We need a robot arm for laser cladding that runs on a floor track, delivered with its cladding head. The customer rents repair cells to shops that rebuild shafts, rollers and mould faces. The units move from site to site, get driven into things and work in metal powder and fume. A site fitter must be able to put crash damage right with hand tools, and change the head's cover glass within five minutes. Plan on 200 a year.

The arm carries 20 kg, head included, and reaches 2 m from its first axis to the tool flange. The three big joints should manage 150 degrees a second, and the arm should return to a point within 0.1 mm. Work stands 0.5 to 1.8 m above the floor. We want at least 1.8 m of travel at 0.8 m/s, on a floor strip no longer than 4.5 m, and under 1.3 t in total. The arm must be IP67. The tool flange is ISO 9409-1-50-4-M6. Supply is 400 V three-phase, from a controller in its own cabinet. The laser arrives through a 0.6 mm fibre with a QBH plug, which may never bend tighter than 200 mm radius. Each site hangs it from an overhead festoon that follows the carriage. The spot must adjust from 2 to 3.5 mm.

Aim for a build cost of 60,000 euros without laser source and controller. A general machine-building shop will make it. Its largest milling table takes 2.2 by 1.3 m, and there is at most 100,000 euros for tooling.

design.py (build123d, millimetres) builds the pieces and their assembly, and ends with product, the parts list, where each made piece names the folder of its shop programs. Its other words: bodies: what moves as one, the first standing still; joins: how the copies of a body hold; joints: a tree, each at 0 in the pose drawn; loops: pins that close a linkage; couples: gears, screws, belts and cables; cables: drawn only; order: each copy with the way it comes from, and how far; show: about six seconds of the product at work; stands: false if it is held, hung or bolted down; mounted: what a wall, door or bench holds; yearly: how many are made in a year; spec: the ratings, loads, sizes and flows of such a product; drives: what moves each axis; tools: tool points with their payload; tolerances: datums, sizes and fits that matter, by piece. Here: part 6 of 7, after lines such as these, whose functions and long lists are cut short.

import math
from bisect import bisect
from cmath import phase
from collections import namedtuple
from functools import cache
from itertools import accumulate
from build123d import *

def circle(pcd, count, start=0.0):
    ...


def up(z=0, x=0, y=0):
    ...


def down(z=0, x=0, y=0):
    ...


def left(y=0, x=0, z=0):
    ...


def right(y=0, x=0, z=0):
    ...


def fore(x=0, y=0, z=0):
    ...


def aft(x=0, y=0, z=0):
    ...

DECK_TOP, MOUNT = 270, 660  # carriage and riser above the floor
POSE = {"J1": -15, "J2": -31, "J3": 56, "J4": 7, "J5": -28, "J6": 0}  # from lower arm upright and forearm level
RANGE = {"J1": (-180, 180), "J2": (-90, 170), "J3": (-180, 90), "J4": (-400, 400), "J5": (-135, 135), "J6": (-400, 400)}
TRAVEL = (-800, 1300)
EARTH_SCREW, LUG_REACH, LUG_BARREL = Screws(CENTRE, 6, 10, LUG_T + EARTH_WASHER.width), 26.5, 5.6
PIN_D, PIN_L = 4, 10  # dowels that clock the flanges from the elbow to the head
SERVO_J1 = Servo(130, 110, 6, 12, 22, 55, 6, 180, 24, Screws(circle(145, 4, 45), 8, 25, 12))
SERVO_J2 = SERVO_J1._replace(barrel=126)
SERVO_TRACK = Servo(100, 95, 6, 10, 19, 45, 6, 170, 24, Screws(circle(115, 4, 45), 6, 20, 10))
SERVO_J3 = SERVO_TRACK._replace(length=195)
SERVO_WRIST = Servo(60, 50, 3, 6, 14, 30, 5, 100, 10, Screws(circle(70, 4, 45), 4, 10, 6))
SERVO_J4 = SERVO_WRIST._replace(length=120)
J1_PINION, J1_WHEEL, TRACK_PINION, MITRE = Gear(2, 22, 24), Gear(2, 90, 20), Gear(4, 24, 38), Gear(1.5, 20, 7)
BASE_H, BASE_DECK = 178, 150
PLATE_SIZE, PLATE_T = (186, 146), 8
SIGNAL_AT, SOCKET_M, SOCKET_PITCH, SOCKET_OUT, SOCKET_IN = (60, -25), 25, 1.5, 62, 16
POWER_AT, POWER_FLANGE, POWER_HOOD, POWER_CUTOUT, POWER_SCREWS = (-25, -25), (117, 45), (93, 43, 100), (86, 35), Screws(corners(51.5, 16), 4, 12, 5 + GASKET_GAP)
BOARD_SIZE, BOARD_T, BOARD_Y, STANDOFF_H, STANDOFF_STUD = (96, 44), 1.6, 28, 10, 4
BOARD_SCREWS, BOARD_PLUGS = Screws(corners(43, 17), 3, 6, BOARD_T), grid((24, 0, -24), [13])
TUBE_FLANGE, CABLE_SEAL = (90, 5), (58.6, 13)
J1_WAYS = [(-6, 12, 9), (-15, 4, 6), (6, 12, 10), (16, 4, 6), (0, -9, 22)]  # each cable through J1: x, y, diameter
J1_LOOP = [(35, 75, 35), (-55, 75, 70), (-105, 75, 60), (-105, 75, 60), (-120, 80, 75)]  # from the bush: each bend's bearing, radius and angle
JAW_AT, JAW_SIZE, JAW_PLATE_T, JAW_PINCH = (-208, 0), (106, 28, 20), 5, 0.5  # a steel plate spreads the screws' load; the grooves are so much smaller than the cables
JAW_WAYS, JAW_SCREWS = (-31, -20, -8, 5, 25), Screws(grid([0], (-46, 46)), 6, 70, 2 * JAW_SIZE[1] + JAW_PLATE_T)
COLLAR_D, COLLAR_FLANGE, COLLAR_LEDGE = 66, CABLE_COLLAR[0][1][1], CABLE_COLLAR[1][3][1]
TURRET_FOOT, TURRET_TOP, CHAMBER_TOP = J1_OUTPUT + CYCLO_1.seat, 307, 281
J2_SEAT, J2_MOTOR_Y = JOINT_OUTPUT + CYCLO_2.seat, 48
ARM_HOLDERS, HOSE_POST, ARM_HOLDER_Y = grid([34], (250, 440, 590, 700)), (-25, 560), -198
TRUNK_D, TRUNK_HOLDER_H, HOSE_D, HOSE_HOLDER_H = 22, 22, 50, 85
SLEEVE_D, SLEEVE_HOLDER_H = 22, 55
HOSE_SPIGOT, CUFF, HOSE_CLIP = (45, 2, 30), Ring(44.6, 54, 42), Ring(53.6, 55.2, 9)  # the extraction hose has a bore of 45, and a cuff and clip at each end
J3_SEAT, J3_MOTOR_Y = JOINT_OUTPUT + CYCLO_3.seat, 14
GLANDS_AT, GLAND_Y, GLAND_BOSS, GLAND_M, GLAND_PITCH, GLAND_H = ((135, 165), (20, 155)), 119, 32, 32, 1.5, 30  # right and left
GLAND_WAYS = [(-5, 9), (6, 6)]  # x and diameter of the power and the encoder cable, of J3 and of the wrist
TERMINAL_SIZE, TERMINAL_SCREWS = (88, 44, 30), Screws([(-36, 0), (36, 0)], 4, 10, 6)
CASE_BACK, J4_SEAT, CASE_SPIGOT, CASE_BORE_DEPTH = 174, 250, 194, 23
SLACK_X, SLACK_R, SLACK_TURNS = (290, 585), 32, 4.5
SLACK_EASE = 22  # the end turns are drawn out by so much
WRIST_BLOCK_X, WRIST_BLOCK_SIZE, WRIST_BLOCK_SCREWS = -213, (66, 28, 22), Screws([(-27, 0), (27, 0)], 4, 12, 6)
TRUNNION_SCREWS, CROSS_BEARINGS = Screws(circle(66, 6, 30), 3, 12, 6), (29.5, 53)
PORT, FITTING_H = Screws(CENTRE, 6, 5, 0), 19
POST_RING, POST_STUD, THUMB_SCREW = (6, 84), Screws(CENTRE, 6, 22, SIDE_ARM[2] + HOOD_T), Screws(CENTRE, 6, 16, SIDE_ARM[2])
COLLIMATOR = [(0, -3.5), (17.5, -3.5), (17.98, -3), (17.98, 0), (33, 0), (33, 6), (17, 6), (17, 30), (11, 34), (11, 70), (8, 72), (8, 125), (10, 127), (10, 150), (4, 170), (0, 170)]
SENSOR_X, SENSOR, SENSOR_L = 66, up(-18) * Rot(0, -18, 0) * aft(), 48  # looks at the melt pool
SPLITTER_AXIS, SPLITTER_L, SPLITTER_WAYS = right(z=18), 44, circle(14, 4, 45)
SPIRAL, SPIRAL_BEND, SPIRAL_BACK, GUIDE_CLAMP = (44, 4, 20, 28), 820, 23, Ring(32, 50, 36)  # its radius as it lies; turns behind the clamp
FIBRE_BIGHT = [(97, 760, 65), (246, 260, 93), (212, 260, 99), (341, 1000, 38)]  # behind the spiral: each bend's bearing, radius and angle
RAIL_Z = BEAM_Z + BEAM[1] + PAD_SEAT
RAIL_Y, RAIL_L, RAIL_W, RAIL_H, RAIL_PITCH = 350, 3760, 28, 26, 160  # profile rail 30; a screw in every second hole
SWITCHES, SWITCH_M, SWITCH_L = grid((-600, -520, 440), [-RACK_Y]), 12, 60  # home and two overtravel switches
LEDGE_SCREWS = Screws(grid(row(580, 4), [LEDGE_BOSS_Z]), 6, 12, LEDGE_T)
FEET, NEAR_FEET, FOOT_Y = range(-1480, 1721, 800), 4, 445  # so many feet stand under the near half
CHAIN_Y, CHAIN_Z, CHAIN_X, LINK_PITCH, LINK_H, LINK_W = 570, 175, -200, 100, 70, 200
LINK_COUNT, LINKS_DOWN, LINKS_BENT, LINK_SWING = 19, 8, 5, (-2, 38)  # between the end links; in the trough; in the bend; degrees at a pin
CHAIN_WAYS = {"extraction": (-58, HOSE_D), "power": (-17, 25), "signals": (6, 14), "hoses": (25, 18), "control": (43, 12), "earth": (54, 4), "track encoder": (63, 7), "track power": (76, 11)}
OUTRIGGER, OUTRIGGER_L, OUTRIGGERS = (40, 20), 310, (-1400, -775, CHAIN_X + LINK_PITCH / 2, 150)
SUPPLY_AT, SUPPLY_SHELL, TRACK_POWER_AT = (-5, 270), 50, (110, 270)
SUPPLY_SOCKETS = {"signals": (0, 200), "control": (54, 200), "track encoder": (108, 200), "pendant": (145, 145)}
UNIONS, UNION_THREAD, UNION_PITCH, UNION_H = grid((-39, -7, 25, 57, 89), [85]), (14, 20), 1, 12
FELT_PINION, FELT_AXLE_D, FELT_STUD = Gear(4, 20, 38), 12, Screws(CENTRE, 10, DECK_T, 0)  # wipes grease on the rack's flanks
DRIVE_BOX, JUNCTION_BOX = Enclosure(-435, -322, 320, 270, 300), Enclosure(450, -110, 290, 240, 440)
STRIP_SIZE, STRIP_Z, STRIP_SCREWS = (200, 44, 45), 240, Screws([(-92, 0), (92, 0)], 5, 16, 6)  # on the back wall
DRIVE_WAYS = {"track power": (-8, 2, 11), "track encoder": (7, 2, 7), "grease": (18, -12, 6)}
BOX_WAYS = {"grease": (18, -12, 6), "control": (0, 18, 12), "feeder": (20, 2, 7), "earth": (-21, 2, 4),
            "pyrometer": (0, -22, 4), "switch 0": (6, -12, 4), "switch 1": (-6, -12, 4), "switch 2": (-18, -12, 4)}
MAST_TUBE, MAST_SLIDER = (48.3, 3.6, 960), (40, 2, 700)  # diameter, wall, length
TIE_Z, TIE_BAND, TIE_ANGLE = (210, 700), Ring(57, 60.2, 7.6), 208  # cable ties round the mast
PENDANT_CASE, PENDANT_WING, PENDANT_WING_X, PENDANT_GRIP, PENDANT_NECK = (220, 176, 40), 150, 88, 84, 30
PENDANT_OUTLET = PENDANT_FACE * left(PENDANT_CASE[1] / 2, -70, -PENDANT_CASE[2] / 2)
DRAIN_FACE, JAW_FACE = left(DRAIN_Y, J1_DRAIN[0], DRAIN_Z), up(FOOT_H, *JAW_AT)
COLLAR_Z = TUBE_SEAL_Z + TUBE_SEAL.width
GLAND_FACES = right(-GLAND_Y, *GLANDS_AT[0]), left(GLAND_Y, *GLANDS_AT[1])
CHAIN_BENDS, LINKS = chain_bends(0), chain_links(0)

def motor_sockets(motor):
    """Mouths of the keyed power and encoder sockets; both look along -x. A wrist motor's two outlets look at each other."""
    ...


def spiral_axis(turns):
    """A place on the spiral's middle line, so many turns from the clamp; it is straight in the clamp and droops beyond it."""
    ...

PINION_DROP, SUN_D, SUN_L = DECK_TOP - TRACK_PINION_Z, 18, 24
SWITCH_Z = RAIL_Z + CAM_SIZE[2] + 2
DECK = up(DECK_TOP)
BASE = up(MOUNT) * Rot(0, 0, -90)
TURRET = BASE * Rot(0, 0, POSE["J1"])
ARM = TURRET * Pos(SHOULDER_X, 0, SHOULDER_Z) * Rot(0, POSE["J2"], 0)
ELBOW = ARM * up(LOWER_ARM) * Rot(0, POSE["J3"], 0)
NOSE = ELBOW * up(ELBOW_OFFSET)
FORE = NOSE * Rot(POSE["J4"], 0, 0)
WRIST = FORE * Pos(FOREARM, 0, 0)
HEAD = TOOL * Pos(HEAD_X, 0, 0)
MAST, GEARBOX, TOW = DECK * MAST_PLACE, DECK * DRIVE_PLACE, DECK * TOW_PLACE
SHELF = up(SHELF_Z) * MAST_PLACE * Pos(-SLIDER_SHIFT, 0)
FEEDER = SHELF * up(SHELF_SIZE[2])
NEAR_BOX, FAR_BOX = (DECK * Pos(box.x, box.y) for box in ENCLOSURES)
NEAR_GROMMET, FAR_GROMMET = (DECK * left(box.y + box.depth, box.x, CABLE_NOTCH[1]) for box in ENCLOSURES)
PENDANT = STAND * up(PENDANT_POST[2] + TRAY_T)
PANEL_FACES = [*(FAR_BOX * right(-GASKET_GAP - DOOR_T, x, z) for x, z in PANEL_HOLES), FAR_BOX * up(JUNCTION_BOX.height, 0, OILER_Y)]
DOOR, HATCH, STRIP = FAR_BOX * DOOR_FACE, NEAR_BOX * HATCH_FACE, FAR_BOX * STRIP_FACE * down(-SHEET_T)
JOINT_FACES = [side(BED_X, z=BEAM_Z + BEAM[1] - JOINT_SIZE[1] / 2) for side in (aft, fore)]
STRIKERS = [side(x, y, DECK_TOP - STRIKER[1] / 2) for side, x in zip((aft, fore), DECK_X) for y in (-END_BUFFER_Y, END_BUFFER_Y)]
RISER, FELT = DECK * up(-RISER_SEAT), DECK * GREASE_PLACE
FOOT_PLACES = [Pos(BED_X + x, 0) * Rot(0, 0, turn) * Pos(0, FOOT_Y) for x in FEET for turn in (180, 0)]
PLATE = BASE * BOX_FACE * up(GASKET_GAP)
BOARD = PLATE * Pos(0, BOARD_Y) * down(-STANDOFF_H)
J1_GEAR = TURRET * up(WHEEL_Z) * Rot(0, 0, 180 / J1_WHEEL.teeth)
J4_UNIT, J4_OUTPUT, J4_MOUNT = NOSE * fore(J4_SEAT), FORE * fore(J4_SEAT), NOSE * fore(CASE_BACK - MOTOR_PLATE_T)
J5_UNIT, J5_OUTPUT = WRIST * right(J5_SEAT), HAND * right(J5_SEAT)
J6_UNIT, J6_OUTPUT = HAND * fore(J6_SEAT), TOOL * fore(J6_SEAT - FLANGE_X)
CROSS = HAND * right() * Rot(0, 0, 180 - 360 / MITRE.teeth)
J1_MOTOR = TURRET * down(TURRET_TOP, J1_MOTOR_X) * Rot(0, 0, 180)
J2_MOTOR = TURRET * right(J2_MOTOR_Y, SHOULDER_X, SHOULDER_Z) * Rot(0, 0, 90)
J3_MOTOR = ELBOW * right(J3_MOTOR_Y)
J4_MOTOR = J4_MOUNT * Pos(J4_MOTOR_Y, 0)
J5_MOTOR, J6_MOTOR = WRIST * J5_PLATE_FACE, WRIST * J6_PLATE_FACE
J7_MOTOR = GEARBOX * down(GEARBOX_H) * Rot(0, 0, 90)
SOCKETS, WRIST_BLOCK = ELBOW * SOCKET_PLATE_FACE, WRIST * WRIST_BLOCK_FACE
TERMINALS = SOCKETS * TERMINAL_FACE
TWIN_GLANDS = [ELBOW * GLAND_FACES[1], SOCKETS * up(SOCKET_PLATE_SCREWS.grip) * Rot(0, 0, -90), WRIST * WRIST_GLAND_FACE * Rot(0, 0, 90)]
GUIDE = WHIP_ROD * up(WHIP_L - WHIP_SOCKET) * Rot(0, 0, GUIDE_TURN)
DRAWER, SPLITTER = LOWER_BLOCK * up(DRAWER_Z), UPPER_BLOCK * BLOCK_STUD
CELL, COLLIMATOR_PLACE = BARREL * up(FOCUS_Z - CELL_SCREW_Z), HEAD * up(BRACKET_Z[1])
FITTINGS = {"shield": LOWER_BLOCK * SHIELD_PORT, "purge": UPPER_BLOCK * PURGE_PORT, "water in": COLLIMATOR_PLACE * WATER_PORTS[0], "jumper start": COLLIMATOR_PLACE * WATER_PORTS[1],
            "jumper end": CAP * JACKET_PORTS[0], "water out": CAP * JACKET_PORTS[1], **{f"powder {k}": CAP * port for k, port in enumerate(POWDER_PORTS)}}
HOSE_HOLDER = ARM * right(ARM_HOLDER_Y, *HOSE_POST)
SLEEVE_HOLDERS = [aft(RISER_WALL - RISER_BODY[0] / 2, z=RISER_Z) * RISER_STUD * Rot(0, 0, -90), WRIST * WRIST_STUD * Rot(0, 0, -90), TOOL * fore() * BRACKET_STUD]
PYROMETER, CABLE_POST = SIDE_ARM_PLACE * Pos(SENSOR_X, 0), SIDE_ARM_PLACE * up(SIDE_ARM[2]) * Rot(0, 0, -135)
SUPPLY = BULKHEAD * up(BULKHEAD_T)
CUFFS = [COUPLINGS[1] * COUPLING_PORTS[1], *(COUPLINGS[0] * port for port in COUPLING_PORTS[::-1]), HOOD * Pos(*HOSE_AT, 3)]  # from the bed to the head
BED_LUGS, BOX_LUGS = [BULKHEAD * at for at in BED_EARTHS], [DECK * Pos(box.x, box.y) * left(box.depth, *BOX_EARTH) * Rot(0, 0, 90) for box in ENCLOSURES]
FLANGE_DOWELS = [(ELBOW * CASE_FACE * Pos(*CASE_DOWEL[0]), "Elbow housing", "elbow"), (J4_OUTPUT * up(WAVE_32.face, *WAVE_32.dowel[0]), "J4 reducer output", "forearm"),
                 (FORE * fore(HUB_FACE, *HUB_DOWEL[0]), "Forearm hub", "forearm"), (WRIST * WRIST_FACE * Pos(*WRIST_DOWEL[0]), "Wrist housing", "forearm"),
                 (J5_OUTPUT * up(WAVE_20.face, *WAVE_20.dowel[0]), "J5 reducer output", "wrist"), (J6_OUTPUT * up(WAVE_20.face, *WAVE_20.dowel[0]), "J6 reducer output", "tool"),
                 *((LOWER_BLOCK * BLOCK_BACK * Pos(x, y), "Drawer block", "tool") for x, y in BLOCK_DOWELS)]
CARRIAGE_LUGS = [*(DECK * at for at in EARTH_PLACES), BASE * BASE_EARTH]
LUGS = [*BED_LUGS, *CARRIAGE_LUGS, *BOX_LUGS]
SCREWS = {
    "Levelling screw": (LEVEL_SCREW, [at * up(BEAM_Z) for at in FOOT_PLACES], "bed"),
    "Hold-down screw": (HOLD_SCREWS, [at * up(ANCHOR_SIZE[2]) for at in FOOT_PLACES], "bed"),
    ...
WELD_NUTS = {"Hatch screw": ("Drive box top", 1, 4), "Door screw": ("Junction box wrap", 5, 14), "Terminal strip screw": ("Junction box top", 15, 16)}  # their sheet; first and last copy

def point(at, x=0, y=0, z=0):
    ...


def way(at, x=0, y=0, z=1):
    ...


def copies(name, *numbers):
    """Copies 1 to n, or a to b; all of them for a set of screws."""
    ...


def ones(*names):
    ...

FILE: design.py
def motor_case(axis):
    return ones(f"{axis} stator", f"{axis} brake", f"{axis} encoder")


def cyclo_case(axis):
    return [f"{axis} reducer case-1", f"{axis} output seal-1", *copies(f"{axis} main bearing", 2)]


HEAD_FITTINGS = copies("Hose fitting", len(FITTINGS))
BODIES = {
    "bed": [],
    "carriage": [*ones("Deck", "Track gearbox case", "Tow arm", "Chain moving end", "Riser foot", "Riser top", "Drive box wrap", "Drive box top", "Junction box wrap", "Junction box top",
                       "Main switch", "Pilot lamp", "Lubricator", "Terminal strip", "Mast foot", "Mast tube", "Mast slider", "Feeder shelf", "Feeder drive", "Feeder hopper", "Feeder lid",
                       "Base", "Lid gasket", "Box lid", "Hose coupling", "Plate gasket", "Connector plate", "Battery board", "Cable tube", "Cable bush", "Carrier dowel", "J1 reducer carrier", "Sleeve bearing outer ring",
                       "J1 face O-ring", "Base O-ring", "Drive box grommet", "Junction box grommet", "Junction box floor", "Junction box door", "Door gasket", "Drive box hatch",
                       "Base connector", "Power connector", "Connector gasket", "Jack block", "Felt pinion axle", "Sleeve holder", "Grease fitting", "Lubricator cup", "Lubricator lid", "Jaw plate"),
                 "Grease plug-15", *copies("Buffer striker", 4), *copies("Weld nut", 16), *copies("Hose cuff", 2, 3), *copies("Hose clip", 2, 3),
                 "Cable clamp-2", *copies("Earth terminal", 3, len(LUGS)), *copies("Earth washer", 3, len(LUGS)), *copies("Enclosure angle", 4),
                 *motor_case("Track"), *copies("Runner block", 4), *copies("Limit switch", 3), *copies("Panel nut", 3), *copies("Standoff", 4),
                 *(copy for name in ("Riser front", "Riser side", "Riser gusset", "Earth nut", "Knob boss", "Cable tie", "Star knob", "Base dowel", "Harness jaw") for copy in copies(name, 2))],
    "track pinion": ones("Track gearbox output", "Track pinion", "Track pinion washer"),
    "track rotor": ones("Track rotor", "Track gearbox input"),
    "felt pinion": ones("Felt pinion"),
    "turret": [*ones("Turret", "Tube seal", "Input seal", "J1 O-ring", "J2 O-ring", "J1 motor O-ring", "Cable collar", "Cable seal", "Sleeve wave washer"), "Sleeve bearing outer ring-2", *copies("Grease plug", 6),
               *cyclo_case("J1"), *cyclo_case("J2"), *motor_case("J1"), *motor_case("J2")],
    "J1 input": [*ones("J1 reducer input", "Centre gear"), *copies("Sleeve bearing inner ring", 2)],
    "J1 rotor": ones("J1 rotor", "J1 pinion", "J1 pinion washer"),
    "lower arm": [*ones("Lower arm", "Shoulder cap", "Elbow cap", "Hose holder", "J2 reducer carrier", "J3 reducer carrier", "J2 face O-ring", "J3 face O-ring", "J2 stop pin", "J2 stop buffer"), *copies("Carrier dowel", 2, 3),
                  *copies("Grease plug", 7, 10), *copies("Harness holder", 2), *copies("Twin holder", 3)],
    "J2 rotor": ones("J2 rotor", "J2 reducer input"),
    "elbow": [*ones("Elbow housing", "Rear gasket", "Rear cover", "Fibre whip", "Whip foot", "Gear case", "J4 motor plate", "Connector block", "J4 reducer housing", "J4 belt", "J3 O-ring"), "Input seal-2",
              *ones("Cable gland", "Twin cable gland", "Whip stub", "Whip mount", "Fibre guide", "Socket plate", "Stop pin", "Stop buffer"), "Twin cable gland-2", *copies("Grease plug", 11, 14), *cyclo_case("J3"), *motor_case("J3"), *motor_case("J4")],
    "J3 rotor": ones("J3 rotor", "J3 reducer input"),
    "J4 input": ones("J4 wave generator", "J4 pulley"),
    "J4 rotor": ones("J4 rotor", "Flanged pulley", "Set screw"),
    "forearm": [*ones("Forearm tube", "Forearm hub", "Cable liner", "J4 reducer output", "Wrist housing", "J5 reducer housing", "J5 belt", "J6 belt", "Support bearing outer ring", "Bearing retainer"),
                *ones("Support wave washer", "Wrist connector"), "Twin cable gland-3", "Sleeve holder-2", *copies("Wrist gasket", 2), *copies("Wrist cover", 2), *copies("Wrist motor plate", 2), *motor_case("J5"), *motor_case("J6")],
    "J5 input": ones("J5 wave generator", "J5 pulley"),
    "J5 rotor": ["J5 rotor-1", "Flanged pulley-2", "Set screw-2"],
    "J6 rotor": ["J6 rotor-1", "Flanged pulley-3", "Set screw-3"],
    "wrist": [*ones("Wrist body", "J5 reducer output", "Trunnion", "Support bearing inner ring", "J6 reducer housing", "Cross shaft seal", "Shaft wave washer", "Trunnion O-ring", "J6 O-ring"),
              *copies("Grease plug", 16, 17), *copies("Shaft bearing outer ring", 2)],
    "cross shaft": [*ones("Cross shaft", "Mitre gear", "Mitre key", "Plain pulley", "Pulley key", "Cross shaft washer", "Seal sleeve"), "Set screw-4", *copies("Shaft bearing inner ring", 2)],
    "J6 input": [*ones("J6 wave generator", "J6 stub"), "Mitre gear-2", "Mitre key-2", "Set screw-5"],
    "tool": [*ones("Tool flange", "J6 reducer output", "Tool dowel", "Head bracket", "Lens barrel", "Cover glass", "Focusing lens", "Collimator", "Fume hood", "Hose spigot", "Nozzle", "Nozzle cap", "Pyrometer"),
             *ones("Head block", "Drawer block", "Glass drawer", "Cooling jacket", "Powder splitter", "Hood plate", "Side arm", "Cable post", "Post nut", "Thumb screw"), "Sleeve holder-3", "Hose cuff-4", "Hose clip-4", *HEAD_FITTINGS,
             *ones("Lens cell", "Optic O-ring", "Lens circlip", "Glass O-ring", "Glass seal"), *copies("Head washer", 5), *copies("Centring screw", 4)],
    **{f"chain link {k}": [f"Chain link-{k}"] for k in range(1, LINK_COUNT + 1)},
}
for set_name, (_, _, carrier) in SCREWS.items():
    BODIES[carrier] += copies(set_name)
for number, (_, _, carrier) in enumerate(FLANGE_DOWELS, 1):
    BODIES[carrier].append(f"Flange dowel-{number}")


def hinge(name, on, moves, at):
    limits = {"range": [end - POSE[name] for end in RANGE[name]]} if name in RANGE else {}
    return {"name": name, "type": "hinge", "on": on, "moves": moves, "at": point(at), "axis": way(at), **limits}


def spins(body, on, at):
    return hinge(body, on, body, at)


# The ranges are the bare arm's. The controller's zones keep it off riser, enclosures and mast, and limit the wrist while head and hoses are fitted.
# The cell's fence, which is left out, guards arm, rack and pinion.
JOINTS = [
    {"name": "track", "type": "slide", "on": "bed", "moves": "carriage", "at": [0, 0, RAIL_Z + RAIL_H], "axis": [1, 0, 0], "range": list(TRAVEL)},
    hinge("J1", "carriage", "turret", TURRET * up(TURRET_FOOT)), hinge("J2", "turret", "lower arm", ARM * left(J2_SEAT)), hinge("J3", "lower arm", "elbow", ELBOW * left(J3_SEAT)),
    hinge("J4", "elbow", "forearm", J4_UNIT), hinge("J5", "forearm", "wrist", WRIST * left()), hinge("J6", "wrist", "tool", J6_UNIT),
    spins("track pinion", "carriage", GEARBOX), spins("track rotor", "carriage", J7_MOTOR * down()), spins("felt pinion", "carriage", FELT * up(-PINION_DROP)),
    spins("J1 input", "turret", J1_GEAR), spins("J1 rotor", "turret", J1_MOTOR * down()),
    spins("J2 rotor", "turret", J2_MOTOR * down()), spins("J3 rotor", "elbow", J3_MOTOR * down()),
    spins("J4 input", "elbow", J4_UNIT), spins("J4 rotor", "elbow", J4_MOTOR),
    spins("J5 input", "forearm", J5_UNIT * down()), spins("J5 rotor", "forearm", J5_MOTOR),
    spins("J6 input", "wrist", J6_UNIT), spins("cross shaft", "wrist", CROSS * up(CROSS_BEARINGS[0])), spins("J6 rotor", "forearm", J6_MOTOR),
    *[{**hinge(f"chain pin {k}", f"chain link {k - 1}" if k > 1 else "bed", f"chain link {k}", LINKS[k] * right()), "range": [end - CHAIN_BENDS[k - 1] for end in LINK_SWING], "limp": k > 1}
      for k in range(1, LINK_COUNT + 1)],
]


def reduced(follows, drive, ratio, *pair):
    return {"follows": follows, "drive": drive, "ratio": ratio, "between": ones(*pair), "unit": True}


COUPLES = [
    {"follows": "track pinion", "drive": "track", "ratio": -360 / (math.pi * TRACK_PINION.module * TRACK_PINION.teeth), "between": ones("Track pinion", "Rack")},
    {"follows": "felt pinion", "drive": "track", "ratio": -360 / (math.pi * FELT_PINION.module * FELT_PINION.teeth), "between": ones("Felt pinion", "Rack")},
    reduced("track rotor", "track pinion", 25, "Track gearbox input", "Track gearbox output"),
    reduced("J1 input", "J1", -36.75, "J1 reducer input", "J1 reducer carrier"),
    {"follows": "J1 rotor", "drive": "J1 input", "ratio": -J1_WHEEL.teeth / J1_PINION.teeth, "between": ones("J1 pinion", "Centre gear")},
    reduced("J2 rotor", "J2", 156, "J2 reducer input", "J2 reducer carrier"),
    reduced("J3 rotor", "J3", -121, "J3 reducer input", "J3 reducer carrier"),
    reduced("J4 input", "J4", -50, "J4 wave generator", "J4 reducer output"),
    {"follows": "J4 rotor", "drive": "J4 input", "between": ["Flanged pulley-1", "J4 pulley-1"], "belt": "J4 belt-1"},
    reduced("J5 input", "J5", -100, "J5 wave generator", "J5 reducer output"),
    {"follows": "J5 rotor", "drive": "J5 input", "between": ["Flanged pulley-2", "J5 pulley-1"], "belt": "J5 belt-1"},
    reduced("J6 input", "J6", -50, "J6 wave generator", "J6 reducer output"),
    {"follows": "cross shaft", "drive": "J6 input", "ratio": -1, "between": copies("Mitre gear", 2)},
    {"follows": "J6 rotor", "drive": "cross shaft", "between": ["Flanged pulley-3", "Plain pulley-1"], "belt": "J6 belt-1"},
]


def drive(joint, axis, rated, peak, speed, **more):
    return {"joint": joint, "by": ones(f"{axis} stator", f"{axis} rotor"), "rated": rated, "peak": peak, "speed": speed, "brake": True, **more}


# Motor torque (three times rated at peak) x ratio x efficiency, or the reducer's rating where that is lower.
# Efficiency: 0.94 on the track, 0.8 at J1, 0.85 at J2 and J3, 0.73 at J4 to J6.
# Stretched out with full payload, the controller ramps J2 over 0.95 s and J3 over 0.8 s. That keeps the tilting moment under the 2450 N m of J1's bearings
# and the 580 N m of J4's. The peaks are for emergency stops, in which these bearings take 4900 and over 2000 N m.
DRIVES = [drive("track", "Track", 1550, 4100, 1000), drive("J1", "J1", 860, 2450, 175), drive("J2", "J2", 1265, 3790, 175), drive("J3", "J3", 490, 1470, 175),
          drive("J4", "J4", 65, 190, 250), drive("J5", "J5", 40, 82, 270), drive("J6", "J6", 23, 56, 360, **{"with": "J5"})]


def of_half(name, half, count):
    """The copies in the near or the far half of the bed."""
    return copies(name, count * (half - 1) + 1, count * half)


JOINS = [
    *[[part, beam, "weld"] for half in (1, 2) for beam in of_half("Bed beam", half, 2) for part in (*of_half("Cross tie", half, 2), f"End plate-{half}", f"Joint plate-{half}")],  # MAG fillet welds
    *[[f"Foot lug-{k + 1}", f"Bed beam-{(k >= NEAR_FEET) * 2 + k % 2 + 1}", "weld"] for k in range(len(FOOT_PLACES))],
    *[[f"Rail pad-{k}", f"Bed beam-{k}", "weld"] for k in range(1, 5)],
    *[[boss, f"Bed beam-{2 * half - 1}", "weld"] for half in (1, 2) for boss in of_half("Cover boss", half, len(LEDGE_SCREWS.points))],
    *[[striker, "Deck-1", "weld"] for striker in copies("Buffer striker", 4)],
    *[[nut, f"{sheet}-1", "weld"] for sheet, *numbers in WELD_NUTS.values() for nut in copies("Weld nut", *numbers)],
    *[["Junction box floor-1", sheet, "weld"] for sheet in ones("Junction box wrap", "Junction box top")],
    ["Cooling jacket-1", "Nozzle cap-1", "solder"],  # silver braze
    *[[f"Hose clip-{k}", f"Hose cuff-{k}", "clamp"] for k in range(1, 5)],
    *[[f"Hose cuff-{k}", spigot, "press"] for k, spigot in enumerate(("Hose coupling-2", "Hose coupling-1", "Hose coupling-1", "Hose spigot-1"), 1)],
    *[[f"Flange dowel-{k}", f"{piece}-1", "press"] for k, (_, piece, _) in enumerate(FLANGE_DOWELS, 1)],
    *[["Stop pin-1", other, "press"] for other in ones("Elbow housing", "Stop buffer")],
    *[["J2 stop pin-1", other, "press"] for other in ones("Lower arm", "J2 stop buffer")],
    ["Bulkhead-1", "Bed beam-4", "weld"], ["Lens circlip-1", "Lens cell-1", "snap"],
    *[[arm, "Bed beam-2", "weld"] for arm in copies("Outrigger", len(OUTRIGGERS))],
    *[[arm, "Chain trough-1", "weld"] for arm in copies("Outrigger", len(OUTRIGGERS) - 1)],
    *[[wall, plate, "weld"] for wall in copies("Riser front", 2) + copies("Riser side", 2) for plate in ones("Riser foot", "Riser top")],
    *[[side, front, "weld"] for side in copies("Riser side", 2) for front in copies("Riser front", 2)],
    *[[f"Riser gusset-{k}", other, "weld"] for k in (1, 2) for other in (f"Riser front-{k}", "Riser foot-1")],
    *[[*ones(*pair), "weld"] for pair in (("Drive box top", "Drive box wrap"), ("Junction box top", "Junction box wrap"), ("Mast tube", "Mast foot"), ("Mast slider", "Feeder shelf"), ("Hose spigot", "Hood plate"), ("Fume hood", "Hood plate"), ("Whip stub", "Whip foot"))],
    *[[f"Enclosure angle-{k}", f"{'Drive' if k < 3 else 'Junction'} box wrap-1", "weld"] for k in range(1, 5)],
    *[[f"{name}-{k}", "Mast tube-1", how] for name, how in (("Knob boss", "weld"), ("Cable tie", "tie")) for k in (1, 2)],
    ["Teach pendant-1", "Pendant tray-1", "rests"], ["Pendant post-1", "Mast foot-2", "weld"], ["Pendant post-1", "Pendant tray-1", "weld"],
    *[[*ones(f"{box} box grommet", f"{box} box top"), "snap"] for box in ("Drive", "Junction")],
    *[[*pair, "press"] for pair in (("Base dowel-1", "Riser top-1"), ("Base dowel-2", "Riser top-1"), ("Carrier dowel-1", "J1 reducer carrier-1"), ("Carrier dowel-2", "J2 reducer carrier-1"),
                                    ("Carrier dowel-3", "J3 reducer carrier-1"), ("Tool dowel-1", "Tool flange-1"), ("Bed dowel-1", "Joint plate-1"), ("Bed dowel-2", "Joint plate-1"),
                                    ("Cable seal-1", "Cable collar-1"), ("Cable collar-1", "Turret-1"), ("Cable bush-1", "Cable tube-1"),
                                    ("Tube seal-1", "Turret-1"), ("Input seal-1", "Turret-1"), ("Input seal-2", "Elbow housing-1"),
                                    ("Sleeve bearing inner ring-1", "J1 reducer input-1"), ("Sleeve bearing inner ring-2", "J1 reducer input-1"),
                                    ("Cross shaft seal-1", "Trunnion-1"), ("Support bearing inner ring-1", "Trunnion-1"),
                                    ("Shaft bearing inner ring-1", "Cross shaft-1"), ("Shaft bearing inner ring-2", "Cross shaft-1"))],
]


def via(body, at, spot=(0, 0, 0), heading=(0, 0, 1)):
    return [body, point(at, *spot), way(at, *heading)]


def into(body, at, height=0):
    return via(body, at, (0, 0, height), (0, 0, -1))


def cable(d, *through, finish="black rubber"):
    return {"d": d, "finish": finish, "through": list(through)}


def plug(body, at, motor, which):
    return into(body, at * motor_sockets(motor)[which])


def bent(at, bends):
    """Places along a line that leaves the face at, from its far end back to that face."""
    places = [at]
    for bearing, r, angle in bends:
        places.append(places[-1] * Rot(0, 0, bearing) * Pos(r, 0) * Rot(0, angle, 0) * Pos(-r, 0) * Rot(0, 0, -bearing))
    return places[::-1]


def through_base(start, k):
    """A cable's diameter, and its way through the clamp, round the loop in the hollow base and up the J1 tube."""
    x, y, d = J1_WAYS[k]
    return [d, start, *(via("carriage", BASE * JAW_FACE, (side * JAW_SIZE[2] / 2, JAW_WAYS[k], JAW_SIZE[1]), (1, 0, 0)) for side in (-1, 1)),
            *(into("carriage", at * Pos(x, -y)) for at in bent(BASE * down(BASE_DECK), J1_LOOP)), *(via("turret", TURRET, (x, y, COLLAR_Z + COLLAR_LEDGE + z)) for z in (0, CABLE_SEAL[1]))]


def base_socket(at, x, y=0):
    return into("carriage", PLATE * Pos(*at) * Pos(x, y), PLATE_T - SOCKET_IN)


def route(body, at, spots):
    return [via(body, at, *spot) for spot in spots]


def from_block(y, z):
    return via("elbow", TERMINALS, (z, y, TERMINAL_SIZE[2]))


def to_wrist_block(x, side):
    return via("forearm", WRIST_BLOCK, (x, -side * WRIST_BLOCK_SIZE[1] / 2, 14), (0, side, 0))

def through_forearm(k):
    """The wrist's harness from gland to gland: through the hollow J4 reducer, then in turns that swell to their full radius and close again."""
    x, count = GLAND_WAYS[k][0], round(4 * SLACK_TURNS)

    def spot(n):
        swell = math.sin(math.pi / 2 * min(n / 3, (count - n) / 3, 1)) ** 2
        along = SLACK_X[0] + (SLACK_X[1] - SLACK_X[0]) * n / count + SLACK_EASE * math.sin(2 * math.pi * n / count)
        return Vector(along, 0, -x - (math.copysign(SLACK_R, x) - x) * swell).rotate(Axis.X, 90 * n)

    return [*(into("elbow", TWIN_GLANDS[1] * Pos(x, 0), z) for z in (GLAND_H, -12)), via("elbow", NOSE, (J4_SEAT, 0, -x), (1, 0, 0)),
            *(via("forearm", FORE, spot(n), spot(n + 0.01) - spot(n - 0.01)) for n in range(1, count)), *(into("forearm", TWIN_GLANDS[2] * Pos(x, 0), z) for z in (GLAND_H, -12))]


def from_bulkhead(at, height=SOCKET_OUT):
    return via("bed", SUPPLY, (*at, height))


def through_chain(name, *start):
    """A line's diameter, and its way from the bed through the energy chain."""
    (y, d), bodies = CHAIN_WAYS[name], ["bed", *(f"chain link {n}" for n in range(1, LINK_COUNT + 1)), "carriage"]
    return [d, *(start or [from_bulkhead(SUPPLY_SOCKETS[name])]), via("bed", LINKS[0], (0, y, 0), (1, 0, 0)),
            *(via(body, at, (LINK_PITCH / 2, y, 0), (1, 0, 0)) for body, at in zip(bodies, LINKS))]


def through_grommet(at, hole, outward):
    x, z, _ = hole
    return [via("carriage", at, (x, -z, outward * step), (0, 0, outward)) for step in (-6, 6)]


def from_strip(name):
    """A cable's diameter, and its way from the terminal strip out through the junction box's grommet."""
    x, z, d = BOX_WAYS[name]
    return [d, via("carriage", STRIP, (3 * x, -STRIP_SIZE[1] / 2, 28 - z / 2), (0, -1, 0)), *through_grommet(FAR_GROMMET, BOX_WAYS[name], 1)]


def along_mast(d, angle, upward=1):
    """Under the mast's cable ties."""
    return [via("carriage", MAST * Rot(0, 0, TIE_ANGLE + angle), ((MAST_TUBE[0] + d) / 2, 0, z), (0, 0, upward)) for z in (TIE_Z[0] - 20, TIE_Z[1] + 20)[::upward]]


def from_sleeve(d, k, *through, finish="white plastic"):
    """One of the six lines that leave the process sleeve at the head."""
    return cable(d, via("tool", SLEEVE_MOUTH, (*circle(14, 6)[k], 0)), *through, finish=finish)


def held(body, holder, height=SLEEVE_HOLDER_H):
    return via(body, holder, (0, 0, height), (0, 1, 0))


def to_fitting(name):
    return into("tool", FITTINGS[name], FITTING_H)


def on_lug(body, lug, outward):
    return via(body, lug, (LUG_REACH, 0, LUG_BARREL / 2), (outward, 0, 0))


def earth(body, lug, *through):
    return cable(4, on_lug(body, lug, 1), *through, finish="green plastic")


def behind_riser(y, z):
    return [via("carriage", DECK, (x, y, z), (-1, 0, 0)) for x in (280, -260)]


def to_drive_box(name, z):
    return [via("carriage", DECK, (DRIVE_BOX.x + 40 + DRIVE_WAYS[name][0], 120, z), (-0.2, -1, 0)), *through_grommet(NEAR_GROMMET, DRIVE_WAYS[name], -1)]


SLEEVE_END, HOSES_END = via("carriage", DECK, (-275, 262, 240)), SUPPLY * up(200, CHAIN_WAYS["hoses"][0], 130)
SLEEVE_MOUTH = SLEEVE_HOLDERS[2] * left(14, z=SLEEVE_HOLDER_H)
PENDANT_COIL, COIL_R, COIL_TURNS = up(4, 430, 2905) * Rot(0, 0, 180), 200, 5
TRUNK = [*through_base(base_socket(POWER_AT, -22), 4), via("turret", TURRET, (-30, -79, 398), (-0.3, -1, -0.1)), via("turret", TURRET, (45, -212, 366), (1, -0.6, -0.3)),
         via("lower arm", TURRET, (152, -238, 358), (1, -0.1, 0.3)), via("lower arm", TURRET, (229, -228, 476), (-0.1, 0.1, 1)),
         *(via("lower arm", ARM, (x, ARM_HOLDER_Y - TRUNK_HOLDER_H, z)) for x, z in ARM_HOLDERS), via("lower arm", ARM, (59, -269, 818), (1, -0.4, 1)), via("elbow", ELBOW, (68, -266, 98), (0.5, 0.4, 1)),
         into("elbow", ELBOW * GLAND_FACES[0], GLAND_H), into("elbow", ELBOW * GLAND_FACES[0], -12), via("elbow", NOSE, (62, -32, 20), (-1, 0.1, 0.2)), via("elbow", TERMINALS)]
# From the connector block to J3, J4 and the wrist, for power and for the encoder: the socket, and the way.
J3_LEADS = [((-12, 2), [((-173, 24, 19), (0, 0.5, -1)), ((-106, 30, -37), (1, 0, -0.2)), ((-15, 45, -16), (1, 0.5, 0.2))]),
            ((10, 8), [((-159, 21, 7), (0.1, 0.4, -1)), ((-98, 41, -22), (1, 0.1, -0.1)), ((-5, 48, -2), (1, 0.4, 0))])]
J4_LEADS = [((-12, 22), [((-168, 54, 35), (0, 1, -0.8)), ((-111, 79, -5), (1, 0, 0)), ((21, 15, 36), (1, -0.5, 0))]),
            ((10, 22), [((-159, 43, 14), (0, 1, -0.9)), ((-98, 66, -7), (1, 0, 0)), ((-30, 30, 21), (1, -0.6, 0.3))])]
WRIST_HARNESS = [((-12, -18), [((-161, -7, 29), (0, 0.4, -1))]), ((8, -22), [((-151, -14, 19), (0, 0.4, -1))])]
# In the wrist: each way, and the socket that it ends in.
HARNESS_ENDS = [([((-247, 13, -29), (0.2, 0.7, -1))], (-12, -1)), ([((-253, 9, 32), (0.6, 0.7, 1))], (-12, 1))]
WRIST_LEADS = [(J5_MOTOR, [([((-170, 4, -40), (-1, 0, 0)), ((-200, 40, -38), (0, 1, 0))], (12, -1)), ([((-165, -6, -39), (-1, 0, -0.2)), ((-212, 36, -38), (0, 1, 0))], (0, -1))]),
               (J6_MOTOR, [([((-213, 30, 46), (0, 1, 0))], (0, 1)), ([((-193, -3, 36), (1, -0.2, 0.3)), ((-175, 30, 45), (-0.8, 1, -0.2))], (12, 1))])]
TRACK_LEADS = [("track power", [from_bulkhead(TRACK_POWER_AT)], [((-19, 437, 179), (0.1, -1, -0.9)), ((-264, 338, 86), (-1, -0.2, 0))]),
               ("track encoder", [], [((-6, 421, 165), (-0.2, -1, -0.2)), ((-262, 332, 79), (-1, -0.1, 0))])]
# From the splitter to the cap's front, right, rear and left inlet: the outlet, and the way.
POWDER_TUBES = [(3, [((45, 50, -50), (1, -0.3, -1)), ((72, 18, -88), (0, -1, -0.4))]),
                (2, [((-62, 44, -50), (-0.5, -0.5, -1)), ((-62, -40, -72), (0.2, -1, -0.2)), ((-18, -72, -92), (1, 0, -0.1))]),
                (1, [((-68, 48, -62), (-0.4, -0.6, -1)), ((-72, 18, -92), (0, -1, -0.3))]),
                (0, [((14, 74, -30), (0.2, 0.2, -1)), ((10, 76, -76), (-0.3, 0, -1))])]
# Supply, all from the cabinet that is left out, through the bulkhead and the energy chain:
#   motor power, 400 V three-phase, 7 kW: seven servo drives; peak 20 A at J1, 26 A at J2, 13 A at J3, 10 A at the track, 5 A at J4, 3 A at J5 and J6.
#     The arm's 36 cores run in one cable of 25 to the power connector, and on in torsion cable, rated 360 degrees a metre. The track's motor has a screened cable of its own.
#   24 V 10 A, for the brakes alone: seven brakes, 4.2 A in all, each on its drive's brake output and two cores of its motor's power cable.
#   24 V 5 A: limit switches, lamp, feeder, lubricator, pyrometer and pendant, 2.2 A in all. The switch on the junction box cuts the process equipment; the cabinet's isolator cuts all rails.
#   5 V 1.5 A: seven encoders with the winding thermistors, each on its drive's feedback input by screened cable; the battery board keeps the arm's turn counts at 3.6 V.
#   The two-channel stop circuit cuts the drives and the laser and drops the brakes. It is opened by the pendant's stop button and enabling switch, the overtravel switches,
#   and, on the cabinet's own inputs, the fixed stop buttons on cabinet and fence and the gate's interlock.
#   The cabinet fuses each rail, and the terminal strip the 24 V of the process equipment. Each power cable has an earth core to its motor, which earths that link.
CABLES = [
    # robot power and signals, to the base connectors
    cable(*through_chain("power", from_bulkhead(SUPPLY_AT, POWER_HOOD[2])), via("carriage", DECK, (45, 605, 345), (0.2, -0.3, 1)), into("carriage", PLATE * Pos(*POWER_AT), PLATE_T + POWER_HOOD[2])),
    cable(*through_chain("signals"), via("carriage", DECK, (-40, 560, 340)), into("carriage", PLATE * Pos(*SIGNAL_AT), PLATE_T + SOCKET_OUT)),
    # 24 V and signals of switches and process equipment, screened, to the terminal strip
    cable(*through_chain("control"), via("carriage", DECK, (300, 440, 130), (1, -0.8, -0.3)), *through_grommet(FAR_GROMMET, BOX_WAYS["control"], -1),
          via("carriage", STRIP, (0, -125, 55), (0, 1, 0.3)), via("carriage", STRIP, (0, -STRIP_SIZE[1] / 2, 30), (0, 1, 0))),
    # track motor: power with brake, and encoder, each screened and unbroken from the bulkhead to its plug
    *[cable(*through_chain(name, *start), *route("carriage", DECK, spots), *to_drive_box(name, 45), plug("carriage", J7_MOTOR, SERVO_TRACK, k))
      for k, (name, start, spots) in enumerate(TRACK_LEADS)],
    # earth leads of 6 mm2: bed, through the chain to the deck, both enclosures, terminal strip and robot base
    earth("bed", BED_LUGS[0], via("bed", SUPPLY * Pos(*SUPPLY_AT), (-38, -POWER_HOOD[1] / 2, 24), (0, 1, 0))),
    cable(*through_chain("earth", on_lug("bed", BED_LUGS[1], 1), from_bulkhead((54, 145), 40)), via("carriage", DECK, (5, 420, 180), (0, -1, -0.8)), via("carriage", DECK, (-5, 385, 40), (-0.2, 0, -1)),
          on_lug("carriage", CARRIAGE_LUGS[3], -1), finish="green plastic"),
    *[earth("carriage", lug, on_lug("carriage", deck_lug, -1)) for lug, deck_lug in zip(BOX_LUGS, CARRIAGE_LUGS)],
    cable(*from_strip("earth"), on_lug("carriage", CARRIAGE_LUGS[2], -1), finish="green plastic"),
    earth("carriage", CARRIAGE_LUGS[4], via("carriage", BASE, (-200, 130, 160), (-1, 0, -0.5)), via("carriage", BASE, (-370, 115, 75), (-1, -0.5, -0.3)),
          via("carriage", PLATE * Pos(*POWER_AT), (-POWER_HOOD[0] / 2, 0, PLATE_T + 20), (1, 0, 0))),
    # the lubricator's lead, on an output of the controller, and its line of polyamide tube for 90 bar to the felt pinion
    cable(4, via("carriage", STRIP, (-20, STRIP_SIZE[1] / 2, 30), (0, 1, 0)), via("carriage", PANEL_FACES[2], (0, 7, -24))),
    cable(6, into("carriage", PANEL_FACES[2], -24), via("carriage", FAR_BOX, (10, 140, 130), (0, 0.3, -1)), *through_grommet(FAR_GROMMET, BOX_WAYS["grease"], 1), *behind_riser(325, 46), *to_drive_box("grease", 60),
          into("carriage", FELT, FITTING_H), finish="white plastic"),
    # home and overtravel switches
    *[cable(*from_strip(f"switch {k}"), *behind_riser(335 + x, 36), via("carriage", up(SWITCH_Z, *SWITCHES[k]), (26, 6, SWITCH_L + 24), (-1, -0.2, 0)), into("carriage", up(SWITCH_Z, *SWITCHES[k]), SWITCH_L)) for k, x in ((0, 6), (1, -6))],
    cable(*from_strip("switch 2"), via("carriage", up(SWITCH_Z, *SWITCHES[2]), (0, -26, SWITCH_L + 24), (0, 1, 0)), into("carriage", up(SWITCH_Z, *SWITCHES[2]), SWITCH_L)),
    # main switch of the 24 V process equipment, and pilot lamp, with a loop that lets the door be set aside
    *[cable(5, via("carriage", STRIP, (x, 0, STRIP_SIZE[2])), via("carriage", STRIP, (x, -110, 80), (0, -1, 0)), via("carriage", STRIP, (x, -150, 120)), via("carriage", STRIP, (x, -110, 160), (0, 1, 0)),
            via("carriage", face, (0, 0, -24))) for x, face in zip((20, 70), PANEL_FACES)],
    # powder feeder
    cable(*from_strip("feeder"), *behind_riser(355, 24), *along_mast(7, 8), via("carriage", SHELF, (-5, -34, -200)), via("carriage", FEEDER, (0, -90, 0)), via("carriage", FEEDER, (0, -50, 45), (0, 1, 0)), finish="brown plastic"),
    # teach pendant, on 10.5 m of cable from the bulkhead to its stand outside the fence
    cable(8, from_bulkhead(SUPPLY_SOCKETS["pendant"]), via("bed", up(80, 260, 450), heading=(-0.6, 0, -1)), via("bed", up(4, 230, 520), heading=(0, 1, 0)),
          via("bed", up(4, 230, 2505), heading=(0, 1, 0)),
          *(via("bed", PENDANT_COIL * Rot(0, 0, -90 * k), (COIL_R, 0, 2.2 * k), (0, -1, 0)) for k in range(4 * COIL_TURNS)), via("bed", up(30, 130, 2705), heading=(-1, 0, 0)),
          via("bed", PENDANT, (-210, 95, -800)), via("bed", PENDANT, (-210, 95, -100)),
          via("bed", PENDANT, (-147, 164, 142), (1, -0.06, 0.6)), into("bed", PENDANT * PENDANT_OUTLET, PENDANT_NECK)),
    # J1 and J2: power with brake, and encoder by way of the battery board
    cable(6, base_socket(SIGNAL_AT, 0, 5), via("carriage", BASE, (-319, -40, 90), (-0.1, 1, 1)), into("carriage", BOARD * Pos(*BOARD_PLUGS[0]), BOARD_T)),
    cable(*through_base(base_socket(POWER_AT, 28), 0), via("turret", TURRET, (-30, 60, 385), (-1, 0.7, 0.6)), plug("turret", J1_MOTOR, SERVO_J1, 0)),
    cable(*through_base(via("carriage", BOARD, (*BOARD_PLUGS[1], BOARD_T)), 1), via("turret", TURRET, (-28, 55, 440), (-0.5, 0.6, 1)), plug("turret", J1_MOTOR, SERVO_J1, 1)),
    cable(*through_base(base_socket(POWER_AT, 6), 2), via("turret", TURRET, (15, 57, 376), (0.3, 1, 0.1)), via("turret", TURRET, (61, 130, 370), (1, 0.9, 0.5)), plug("turret", J2_MOTOR, SERVO_J2, 0)),
    cable(*through_base(via("carriage", BOARD, (*BOARD_PLUGS[2], BOARD_T)), 3), via("turret", TURRET, (23, 38, 370), (0, 0.7, 1)), via("turret", TURRET, (70, 200, 360), (0.7, 1, 0.6)), plug("turret", J2_MOTOR, SERVO_J2, 1)),
    # trunk for J3 to J6, and the encoder cable that runs inside it, past the J2 and J3 axes to the connector block
    cable(*TRUNK), cable(9, base_socket(SIGNAL_AT, 0, -5), via("carriage", BASE, (-285, -15, 36), (0.5, 1, 0)), *TRUNK[2:]),
    # J3 and J4: power with brake, and encoder
    *[cable(d, from_block(*socket), *route("elbow", NOSE, spots), *(via("elbow", TWIN_GLANDS[0], (x, 0, z)) for z in (-12, GLAND_H)),
            via("elbow", ELBOW, (-25, 190 + x, 140), (-1, 0, -0.4)), via("elbow", ELBOW, (-72, side, 92), (0, -0.6, -0.8)), plug("elbow", J3_MOTOR, SERVO_J3, k))
      for k, ((x, d), (socket, spots), side) in enumerate(zip(GLAND_WAYS, J3_LEADS, (150, 195)))],
    *[cable(d, from_block(*socket), *route("elbow", NOSE, spots), plug("elbow", J4_MOTOR, SERVO_J4, k)) for k, (d, (socket, spots)) in enumerate(zip((8, 6), J4_LEADS))],
    # the wrist's harness: two torsion cables, for power with brakes and for the encoders, with a plug at each end; it is changed without the motors
    *[cable(d, from_block(*socket), *route("elbow", NOSE, spots), *through_forearm(k), *route("forearm", WRIST, more), to_wrist_block(*end))
      for k, ((_, d), (socket, spots), (more, end)) in enumerate(zip(GLAND_WAYS, WRIST_HARNESS, HARNESS_ENDS))],
    # J5 and J6: power with brake, and encoder. These short leads are part of their motors, and lie still.
    *[cable(6, via("forearm", at * mouth), *route("forearm", WRIST, spots), to_wrist_block(*end)) for at, leads in WRIST_LEADS for mouth, (spots, end) in zip(motor_sockets(SERVO_WRIST), leads)],
    # fume extraction: from the plant's filter, which takes the top of the coupling on the bed, through the energy chain to the base
    cable(*through_chain("extraction", via("bed", CUFFS[0], (0, 0, CUFF.width))), via("carriage", DECK, (60, 650, 225), (1, 0.1, 0.1)), via("carriage", DECK, (315, 510, 420), (0.1, -0.9, 1)), into("carriage", CUFFS[1], CUFF.width), finish="#3a4246 plastic"),
    # and on to the hood in stretch hose on a spring-wire helix, drawn at rest. It draws out to three times this length; the arm's ranges ask for about twice.
    cable(HOSE_D, via("carriage", CUFFS[2], (0, 0, CUFF.width)), via("carriage", BASE, (-210, -90, 535), (0.6, -0.4, 1)),
          held("lower arm", HOSE_HOLDER, HOSE_HOLDER_H), via("lower arm", ARM, (-15, -285, 645), (0.2, -0.1, 1)), via("lower arm", ARM, (165, -265, 810), (1, 0.3, 0.1)),
          via("tool", NOSE, (710, -135, 100), (1, 0, 0.25)), via("tool", HEAD, (-16, -122, 104), (1, 0.6, -0.9)), into("tool", CUFFS[3], CUFF.width), finish="#3a4246 plastic"),
    # hoses for cooling water and argon, from a plant that is left out; carrier gas up to the feeder, powder down from it; the pyrometer's cable
    *[cable(6, from_bulkhead(at, UNION_H), via("bed", HOSES_END, (x, y, 0)), finish="white plastic") for at, (x, y) in zip(UNIONS, sorted(circle(11, len(UNIONS), 90)))],
    cable(*through_chain("hoses", via("bed", HOSES_END), from_bulkhead((CHAIN_WAYS["hoses"][0], 158), 350)), via("carriage", DECK, (110, 460, 135), (0, -1, -0.4)), via("carriage", DECK, (-120, 352, 110), (-1, 0, 0)), SLEEVE_END),
    cable(6, via("carriage", DECK, (-120, 352, 110), (-1, 0, 0)), via("carriage", DECK, (-400, 65, 80), (-1, -0.1, 0.1)), *along_mast(6, -8), via("carriage", SHELF, (-30, -14, -200)),
          via("carriage", FEEDER, (-102, -25, -5)), via("carriage", FEEDER, (-58, -25, 30), (1, 0, 0)), finish="white plastic"),
    cable(*from_strip("pyrometer"), *behind_riser(350, 36), via("carriage", DECK, (-310, 300, 80), (0, -1, 1)), SLEEVE_END),
    cable(6, via("carriage", FEEDER, (-58, 0, 30), (-1, 0, 0)), via("carriage", FEEDER, (-102, 0, -5), (0, 0, -1)), via("carriage", SHELF, (-32, 0, -200), (0, 0, -1)), *along_mast(6, -24, -1),
          via("carriage", DECK, (-380, 110, 100), (0.5, 1, 0)), SLEEVE_END, finish="#b5734a plastic"),
    # the sleeve that takes them to the head. It is clamped on riser, lower arm, wrist and head, and hangs in a bight for J1 and J2, a loop for J3 and J4 and a bow for J5 and J6.
    cable(SLEEVE_D, SLEEVE_END, held("carriage", SLEEVE_HOLDERS[0]), *(via("carriage", DECK, (-277, 118, z), (0, 0, -1)) for z in (240, 100)),
          via("carriage", DECK, (-281, 46, 28), (0, -1, 0)), via("carriage", DECK, (-285, -26, 100)), via("carriage", BASE, (24, -298, 40)), via("lower arm", ARM, (-5, -256, 110), (0.55, 0.05, 1)),
          *(via("lower arm", ARM, (x, ARM_HOLDER_Y - SLEEVE_HOLDER_H, z)) for x, z in ARM_HOLDERS[:-1]), via("lower arm", NOSE, (205, -170, -120), (1, 0.9, 0.8)),
          via("elbow", NOSE, (420, -70, -235), (0.6, 0.8, -1)), via("elbow", NOSE, (450, 160, -205), (0.2, 1, 1)), via("forearm", NOSE, (500, 185, -65), (0.7, -0.5, 1)), held("forearm", SLEEVE_HOLDERS[1]),
          via("forearm", WRIST, (-80, 250, 0), (1, 0, 0.1)), held("tool", SLEEVE_HOLDERS[2]), via("tool", SLEEVE_MOUTH)),
    # on the head: water through the fibre's socket and the nozzle's jacket in turn, purge gas over the lens, shielding gas under the glass, powder by the splitter into the cap
    from_sleeve(6, 0, via("tool", HEAD, (60, 80, 70), (1, -0.5, 1)), via("tool", HEAD, (75, 20, 122), (-0.5, -1, 0.3)), to_fitting("water in")),
    from_sleeve(6, 3, via("tool", HEAD, (12, 100, -40), (0, 0, -1)), via("tool", HEAD, (5, 98, -80), (-1, -0.4, -1)), to_fitting("water out")),
    cable(6, via("tool", FITTINGS["jumper start"], (0, 0, FITTING_H)), via("tool", HEAD, (-15, -60, 95), (-0.3, -0.1, -1)), via("tool", HEAD, (10, -85, -69), (0.2, 0.5, -1)), to_fitting("jumper end"), finish="white plastic"),
    from_sleeve(6, 1, via("tool", HEAD, (95, 50, 62), (0.2, -1, 0.1)), to_fitting("purge")), from_sleeve(6, 2, via("tool", HEAD, (105, 50, -25), (0.2, -1, -1)), to_fitting("shield")),
    from_sleeve(6, 5, via("tool", HEAD, (15, 118, 85)), via("tool", HEAD, (2, 85, 125), (-0.4, -1, 0)), into("tool", SPLITTER * SPLITTER_AXIS, SPLITTER_L / 2), finish="#b5734a plastic"),
    *[cable(4, via("tool", SPLITTER * SPLITTER_AXIS, (*SPLITTER_WAYS[outlet], -SPLITTER_L / 2), (0, 0, -1)), *route("tool", HEAD, spots), to_fitting(f"powder {k}"), finish="white plastic")
      for k, (outlet, spots) in enumerate(POWDER_TUBES)],
    from_sleeve(4, 4, held("tool", CABLE_POST, POST_RING[1]), via("tool", PYROMETER, (52, 0, 28), (0.3, 0, -1)), via("tool", PYROMETER * SENSOR, (0, 0, -SENSOR_L / 2)), finish="black rubber"),
    # laser fibre: it hangs from the hall's festoon, which follows the carriage and is left out with the source. It slides in the spiral, and the bight is its slack.
    cable(8, *(into("carriage", at) for at in bent(GUIDE * spiral_axis(-SPIRAL_BACK) * down(), FIBRE_BIGHT)[:-1]), *(via("elbow", GUIDE * spiral_axis(k - SPIRAL_BACK)) for k in range(0, SPIRAL[3] + 1, 4)),
          via("elbow", up(2290, 15, -330), heading=(-0.45, -1, -0.65)), via("tool", up(2060, -190, -650), heading=(-0.55, -1, -0.95)),
          into("tool", COLLIMATOR_PLACE, COLLIMATOR[-1][1]), finish="#d9a72c plastic"),
]


def put(what, at=None, travel=60):
    """what comes in along the normal of the face at."""
    what = [name if name[0] == "@" or name.rpartition("-")[2].isdigit() else f"{name}-1" for name in ([what] if isinstance(what, str) else what)]
    return {"put": what, **({"from": way(at), "travel": travel} if at else {})}


def put_each(name, places, travel=30, first=1):
    return [put(f"{name}-{k}", at, travel) for k, at in enumerate(places, first)]


def screw_in(name, travel=None):
    screws, faces, _ = SCREWS[name]
    return put(copies(name), faces[0], travel or screws.length + 15)


def round_corner(copy, *moves):
    """From its place outward, so far along the normal of each face."""
    return {"put": [copy], "path": [[travel * v for v in way(at)] for at, travel in moves]}


def built(name, steps, at, travel):
    return [{"group": name, "steps": steps}, put(f"@{name}", at, travel)]


def motor(axis):
    return [*motor_case(axis), f"{axis} rotor-1"]


def bearing(name, k=1):
    return [f"{name} bearing {ring} ring-{k}" for ring in ("outer", "inner")]


def wave_unit(axis):
    return ones(f"{axis} reducer housing", f"{axis} reducer output", f"{axis} wave generator")


def cyclo_steps(axis, at):
    return [put([*cyclo_case(axis), f"{axis} reducer carrier"]), put(f"{axis} O-ring", at * down(), 70), put(f"{axis} face O-ring", at, 10), put(f"Carrier dowel-{axis[1]}", at, 20)]


def geared_motor(axis, at):
    return [*built(f"{axis} drive", [put(motor(axis)), put(f"{axis} reducer input", at), screw_in(f"{axis} gear screw")], at * down(), 220), screw_in(f"{axis} motor screw")]


def belt_motor(axis, k, plate, at):
    return [put(motor(axis)), put(plate, at), screw_in(f"{axis} motor screw"), put(f"Flanged pulley-{k}", at), put(f"Set screw-{k}", at * aft(), 15), belt(axis)]


def belt(axis):
    return {"put": [f"{axis} belt-1"], "in_place": "wound"}  # hung slack over the motor's flanged pulley; it slides onto the plain one as the motor goes in


def earthed(at, *numbers):
    return [put(copies(name, *numbers), at) for name in ("Earth terminal", "Earth washer")]


def weld_nuts(name):
    return put(copies("Weld nut", *WELD_NUTS[name][1:]), SCREWS[name][1][0] * down(), 10)


def enclosure_steps(name, k, *welded):
    return [put(f"{name} box wrap"), put(f"{name} box top", left(), 300), put(copies("Enclosure angle", 2 * k - 1, 2 * k), right()), *welded, put(f"{name} box grommet", left()),
            *earthed(left(), 7 + k, 7 + k), put(f"Enclosure earth screw-{k}", left()), put(f"Earth nut-{k}", right())]


def bed_steps(half):
    (front, rear), outward = of_half("Bed beam", half, 2), JOINT_FACES[half - 1]
    feet = copies("Foot lug", NEAR_FEET) if half == 1 else copies("Foot lug", NEAR_FEET + 1, len(FOOT_PLACES))
    return [put(front), put(of_half("Cross tie", half, 2), left()), put(rear, left()), put(feet, down()), put(of_half("Cover boss", half, len(LEDGE_SCREWS.points)), right()),
            put(f"End plate-{half}", outward), put(f"Joint plate-{half}", outward * down()), put(of_half("Rail pad", half, 2), up())]


def dowel(k):
    return put(f"Flange dowel-{k}", FLANGE_DOWELS[k - 1][0], PIN_L)


def hose_end(k):
    return built(f"hose end {k}", [put(f"Hose cuff-{k}"), put(f"Hose clip-{k}", CUFFS[k - 1], 40)], CUFFS[k - 1], 35)


ORDER = [
    put(copies("Anchor plate", len(FOOT_PLACES))), put(copies("Foot shim", len(FOOT_PLACES)), up()),
    *built("near bed", [*bed_steps(1), put(copies("Outrigger", len(OUTRIGGERS)), left()), put("Chain trough", up()), put(copies("Bed dowel", 2), fore())], up(), 100),
    *built("far bed", [*bed_steps(2), put("Bulkhead", left())], fore(), 40), *(put(of_half("Bed joint screw", half, 4), face) for half, face in enumerate(JOINT_FACES, 1)),
    screw_in("Levelling screw"), screw_in("Hold-down screw"),
    put(copies("Bulkhead union", len(UNIONS)), SUPPLY), put(copies("Signal connector", len(SUPPLY_SOCKETS)), SUPPLY), put("Track power connector", SUPPLY),
    put("Connector gasket-2", SUPPLY), put("Supply connector", SUPPLY), screw_in("Supply connector screw"), *earthed(SUPPLY, 2), screw_in("Bed earth screw"),
    put(["Rail-1", "Runner block-1", "Runner block-3"], up(), 120), put(["Rail-2", "Runner block-2", "Runner block-4"], up(), 120), screw_in("Rail screw"),
    put("Rack", up()), screw_in("Rack screw"), put(copies("Switch cam", 2), up()), screw_in("Cam screw"), put(copies("End buffer", 2), fore(), 20), put(copies("End buffer", 3, 4), aft(), 20),
    *built("deck", [put("Deck"), *put_each("Buffer striker", STRIKERS), put(["Felt pinion axle", "Felt pinion"], down())], up(), 100),
    screw_in("Runner screw"), put([*copies("Limit switch", 3), "Grease fitting"], up()),
    *built("track drive", [put(["Track gearbox case", "Track gearbox output", "Track gearbox input"]), put("Track pinion", down()), put("Track pinion washer", down()), screw_in("Track pinion screw")], up(), 100),
    put("Jack block", up()), screw_in("Jack block screw"), screw_in("Jack screw"), screw_in("Gearbox screw"), put(motor("Track"), up()), screw_in("Track motor screw"),
    put("Tow arm", up()), screw_in("Tow arm screw"), *earthed(up(), 3, 6), put(copies("Earth screw", 4), up()),
    *built("riser", [put("Riser foot"), put(copies("Riser side", 2), up()), *put_each("Riser front", [right(), left()]), *put_each("Riser gusset", [right(), left()], 100), put("Riser top", up())], up(), 400),
    screw_in("Riser screw", MOUNT - DECK_TOP + 40), put(copies("Base dowel", 2), up()),
    put("Chain fixed end", up(), 100), screw_in("Chain anchor screw", LINK_H + 30), *({"put": [link], "in_place": "opened"} for link in (*copies("Chain link", LINK_COUNT), "Chain moving end-1")),
    screw_in("Chain tow screw"), put(copies("Cable clamp", 2), up()), put("Hose coupling-2", up()), *hose_end(1),
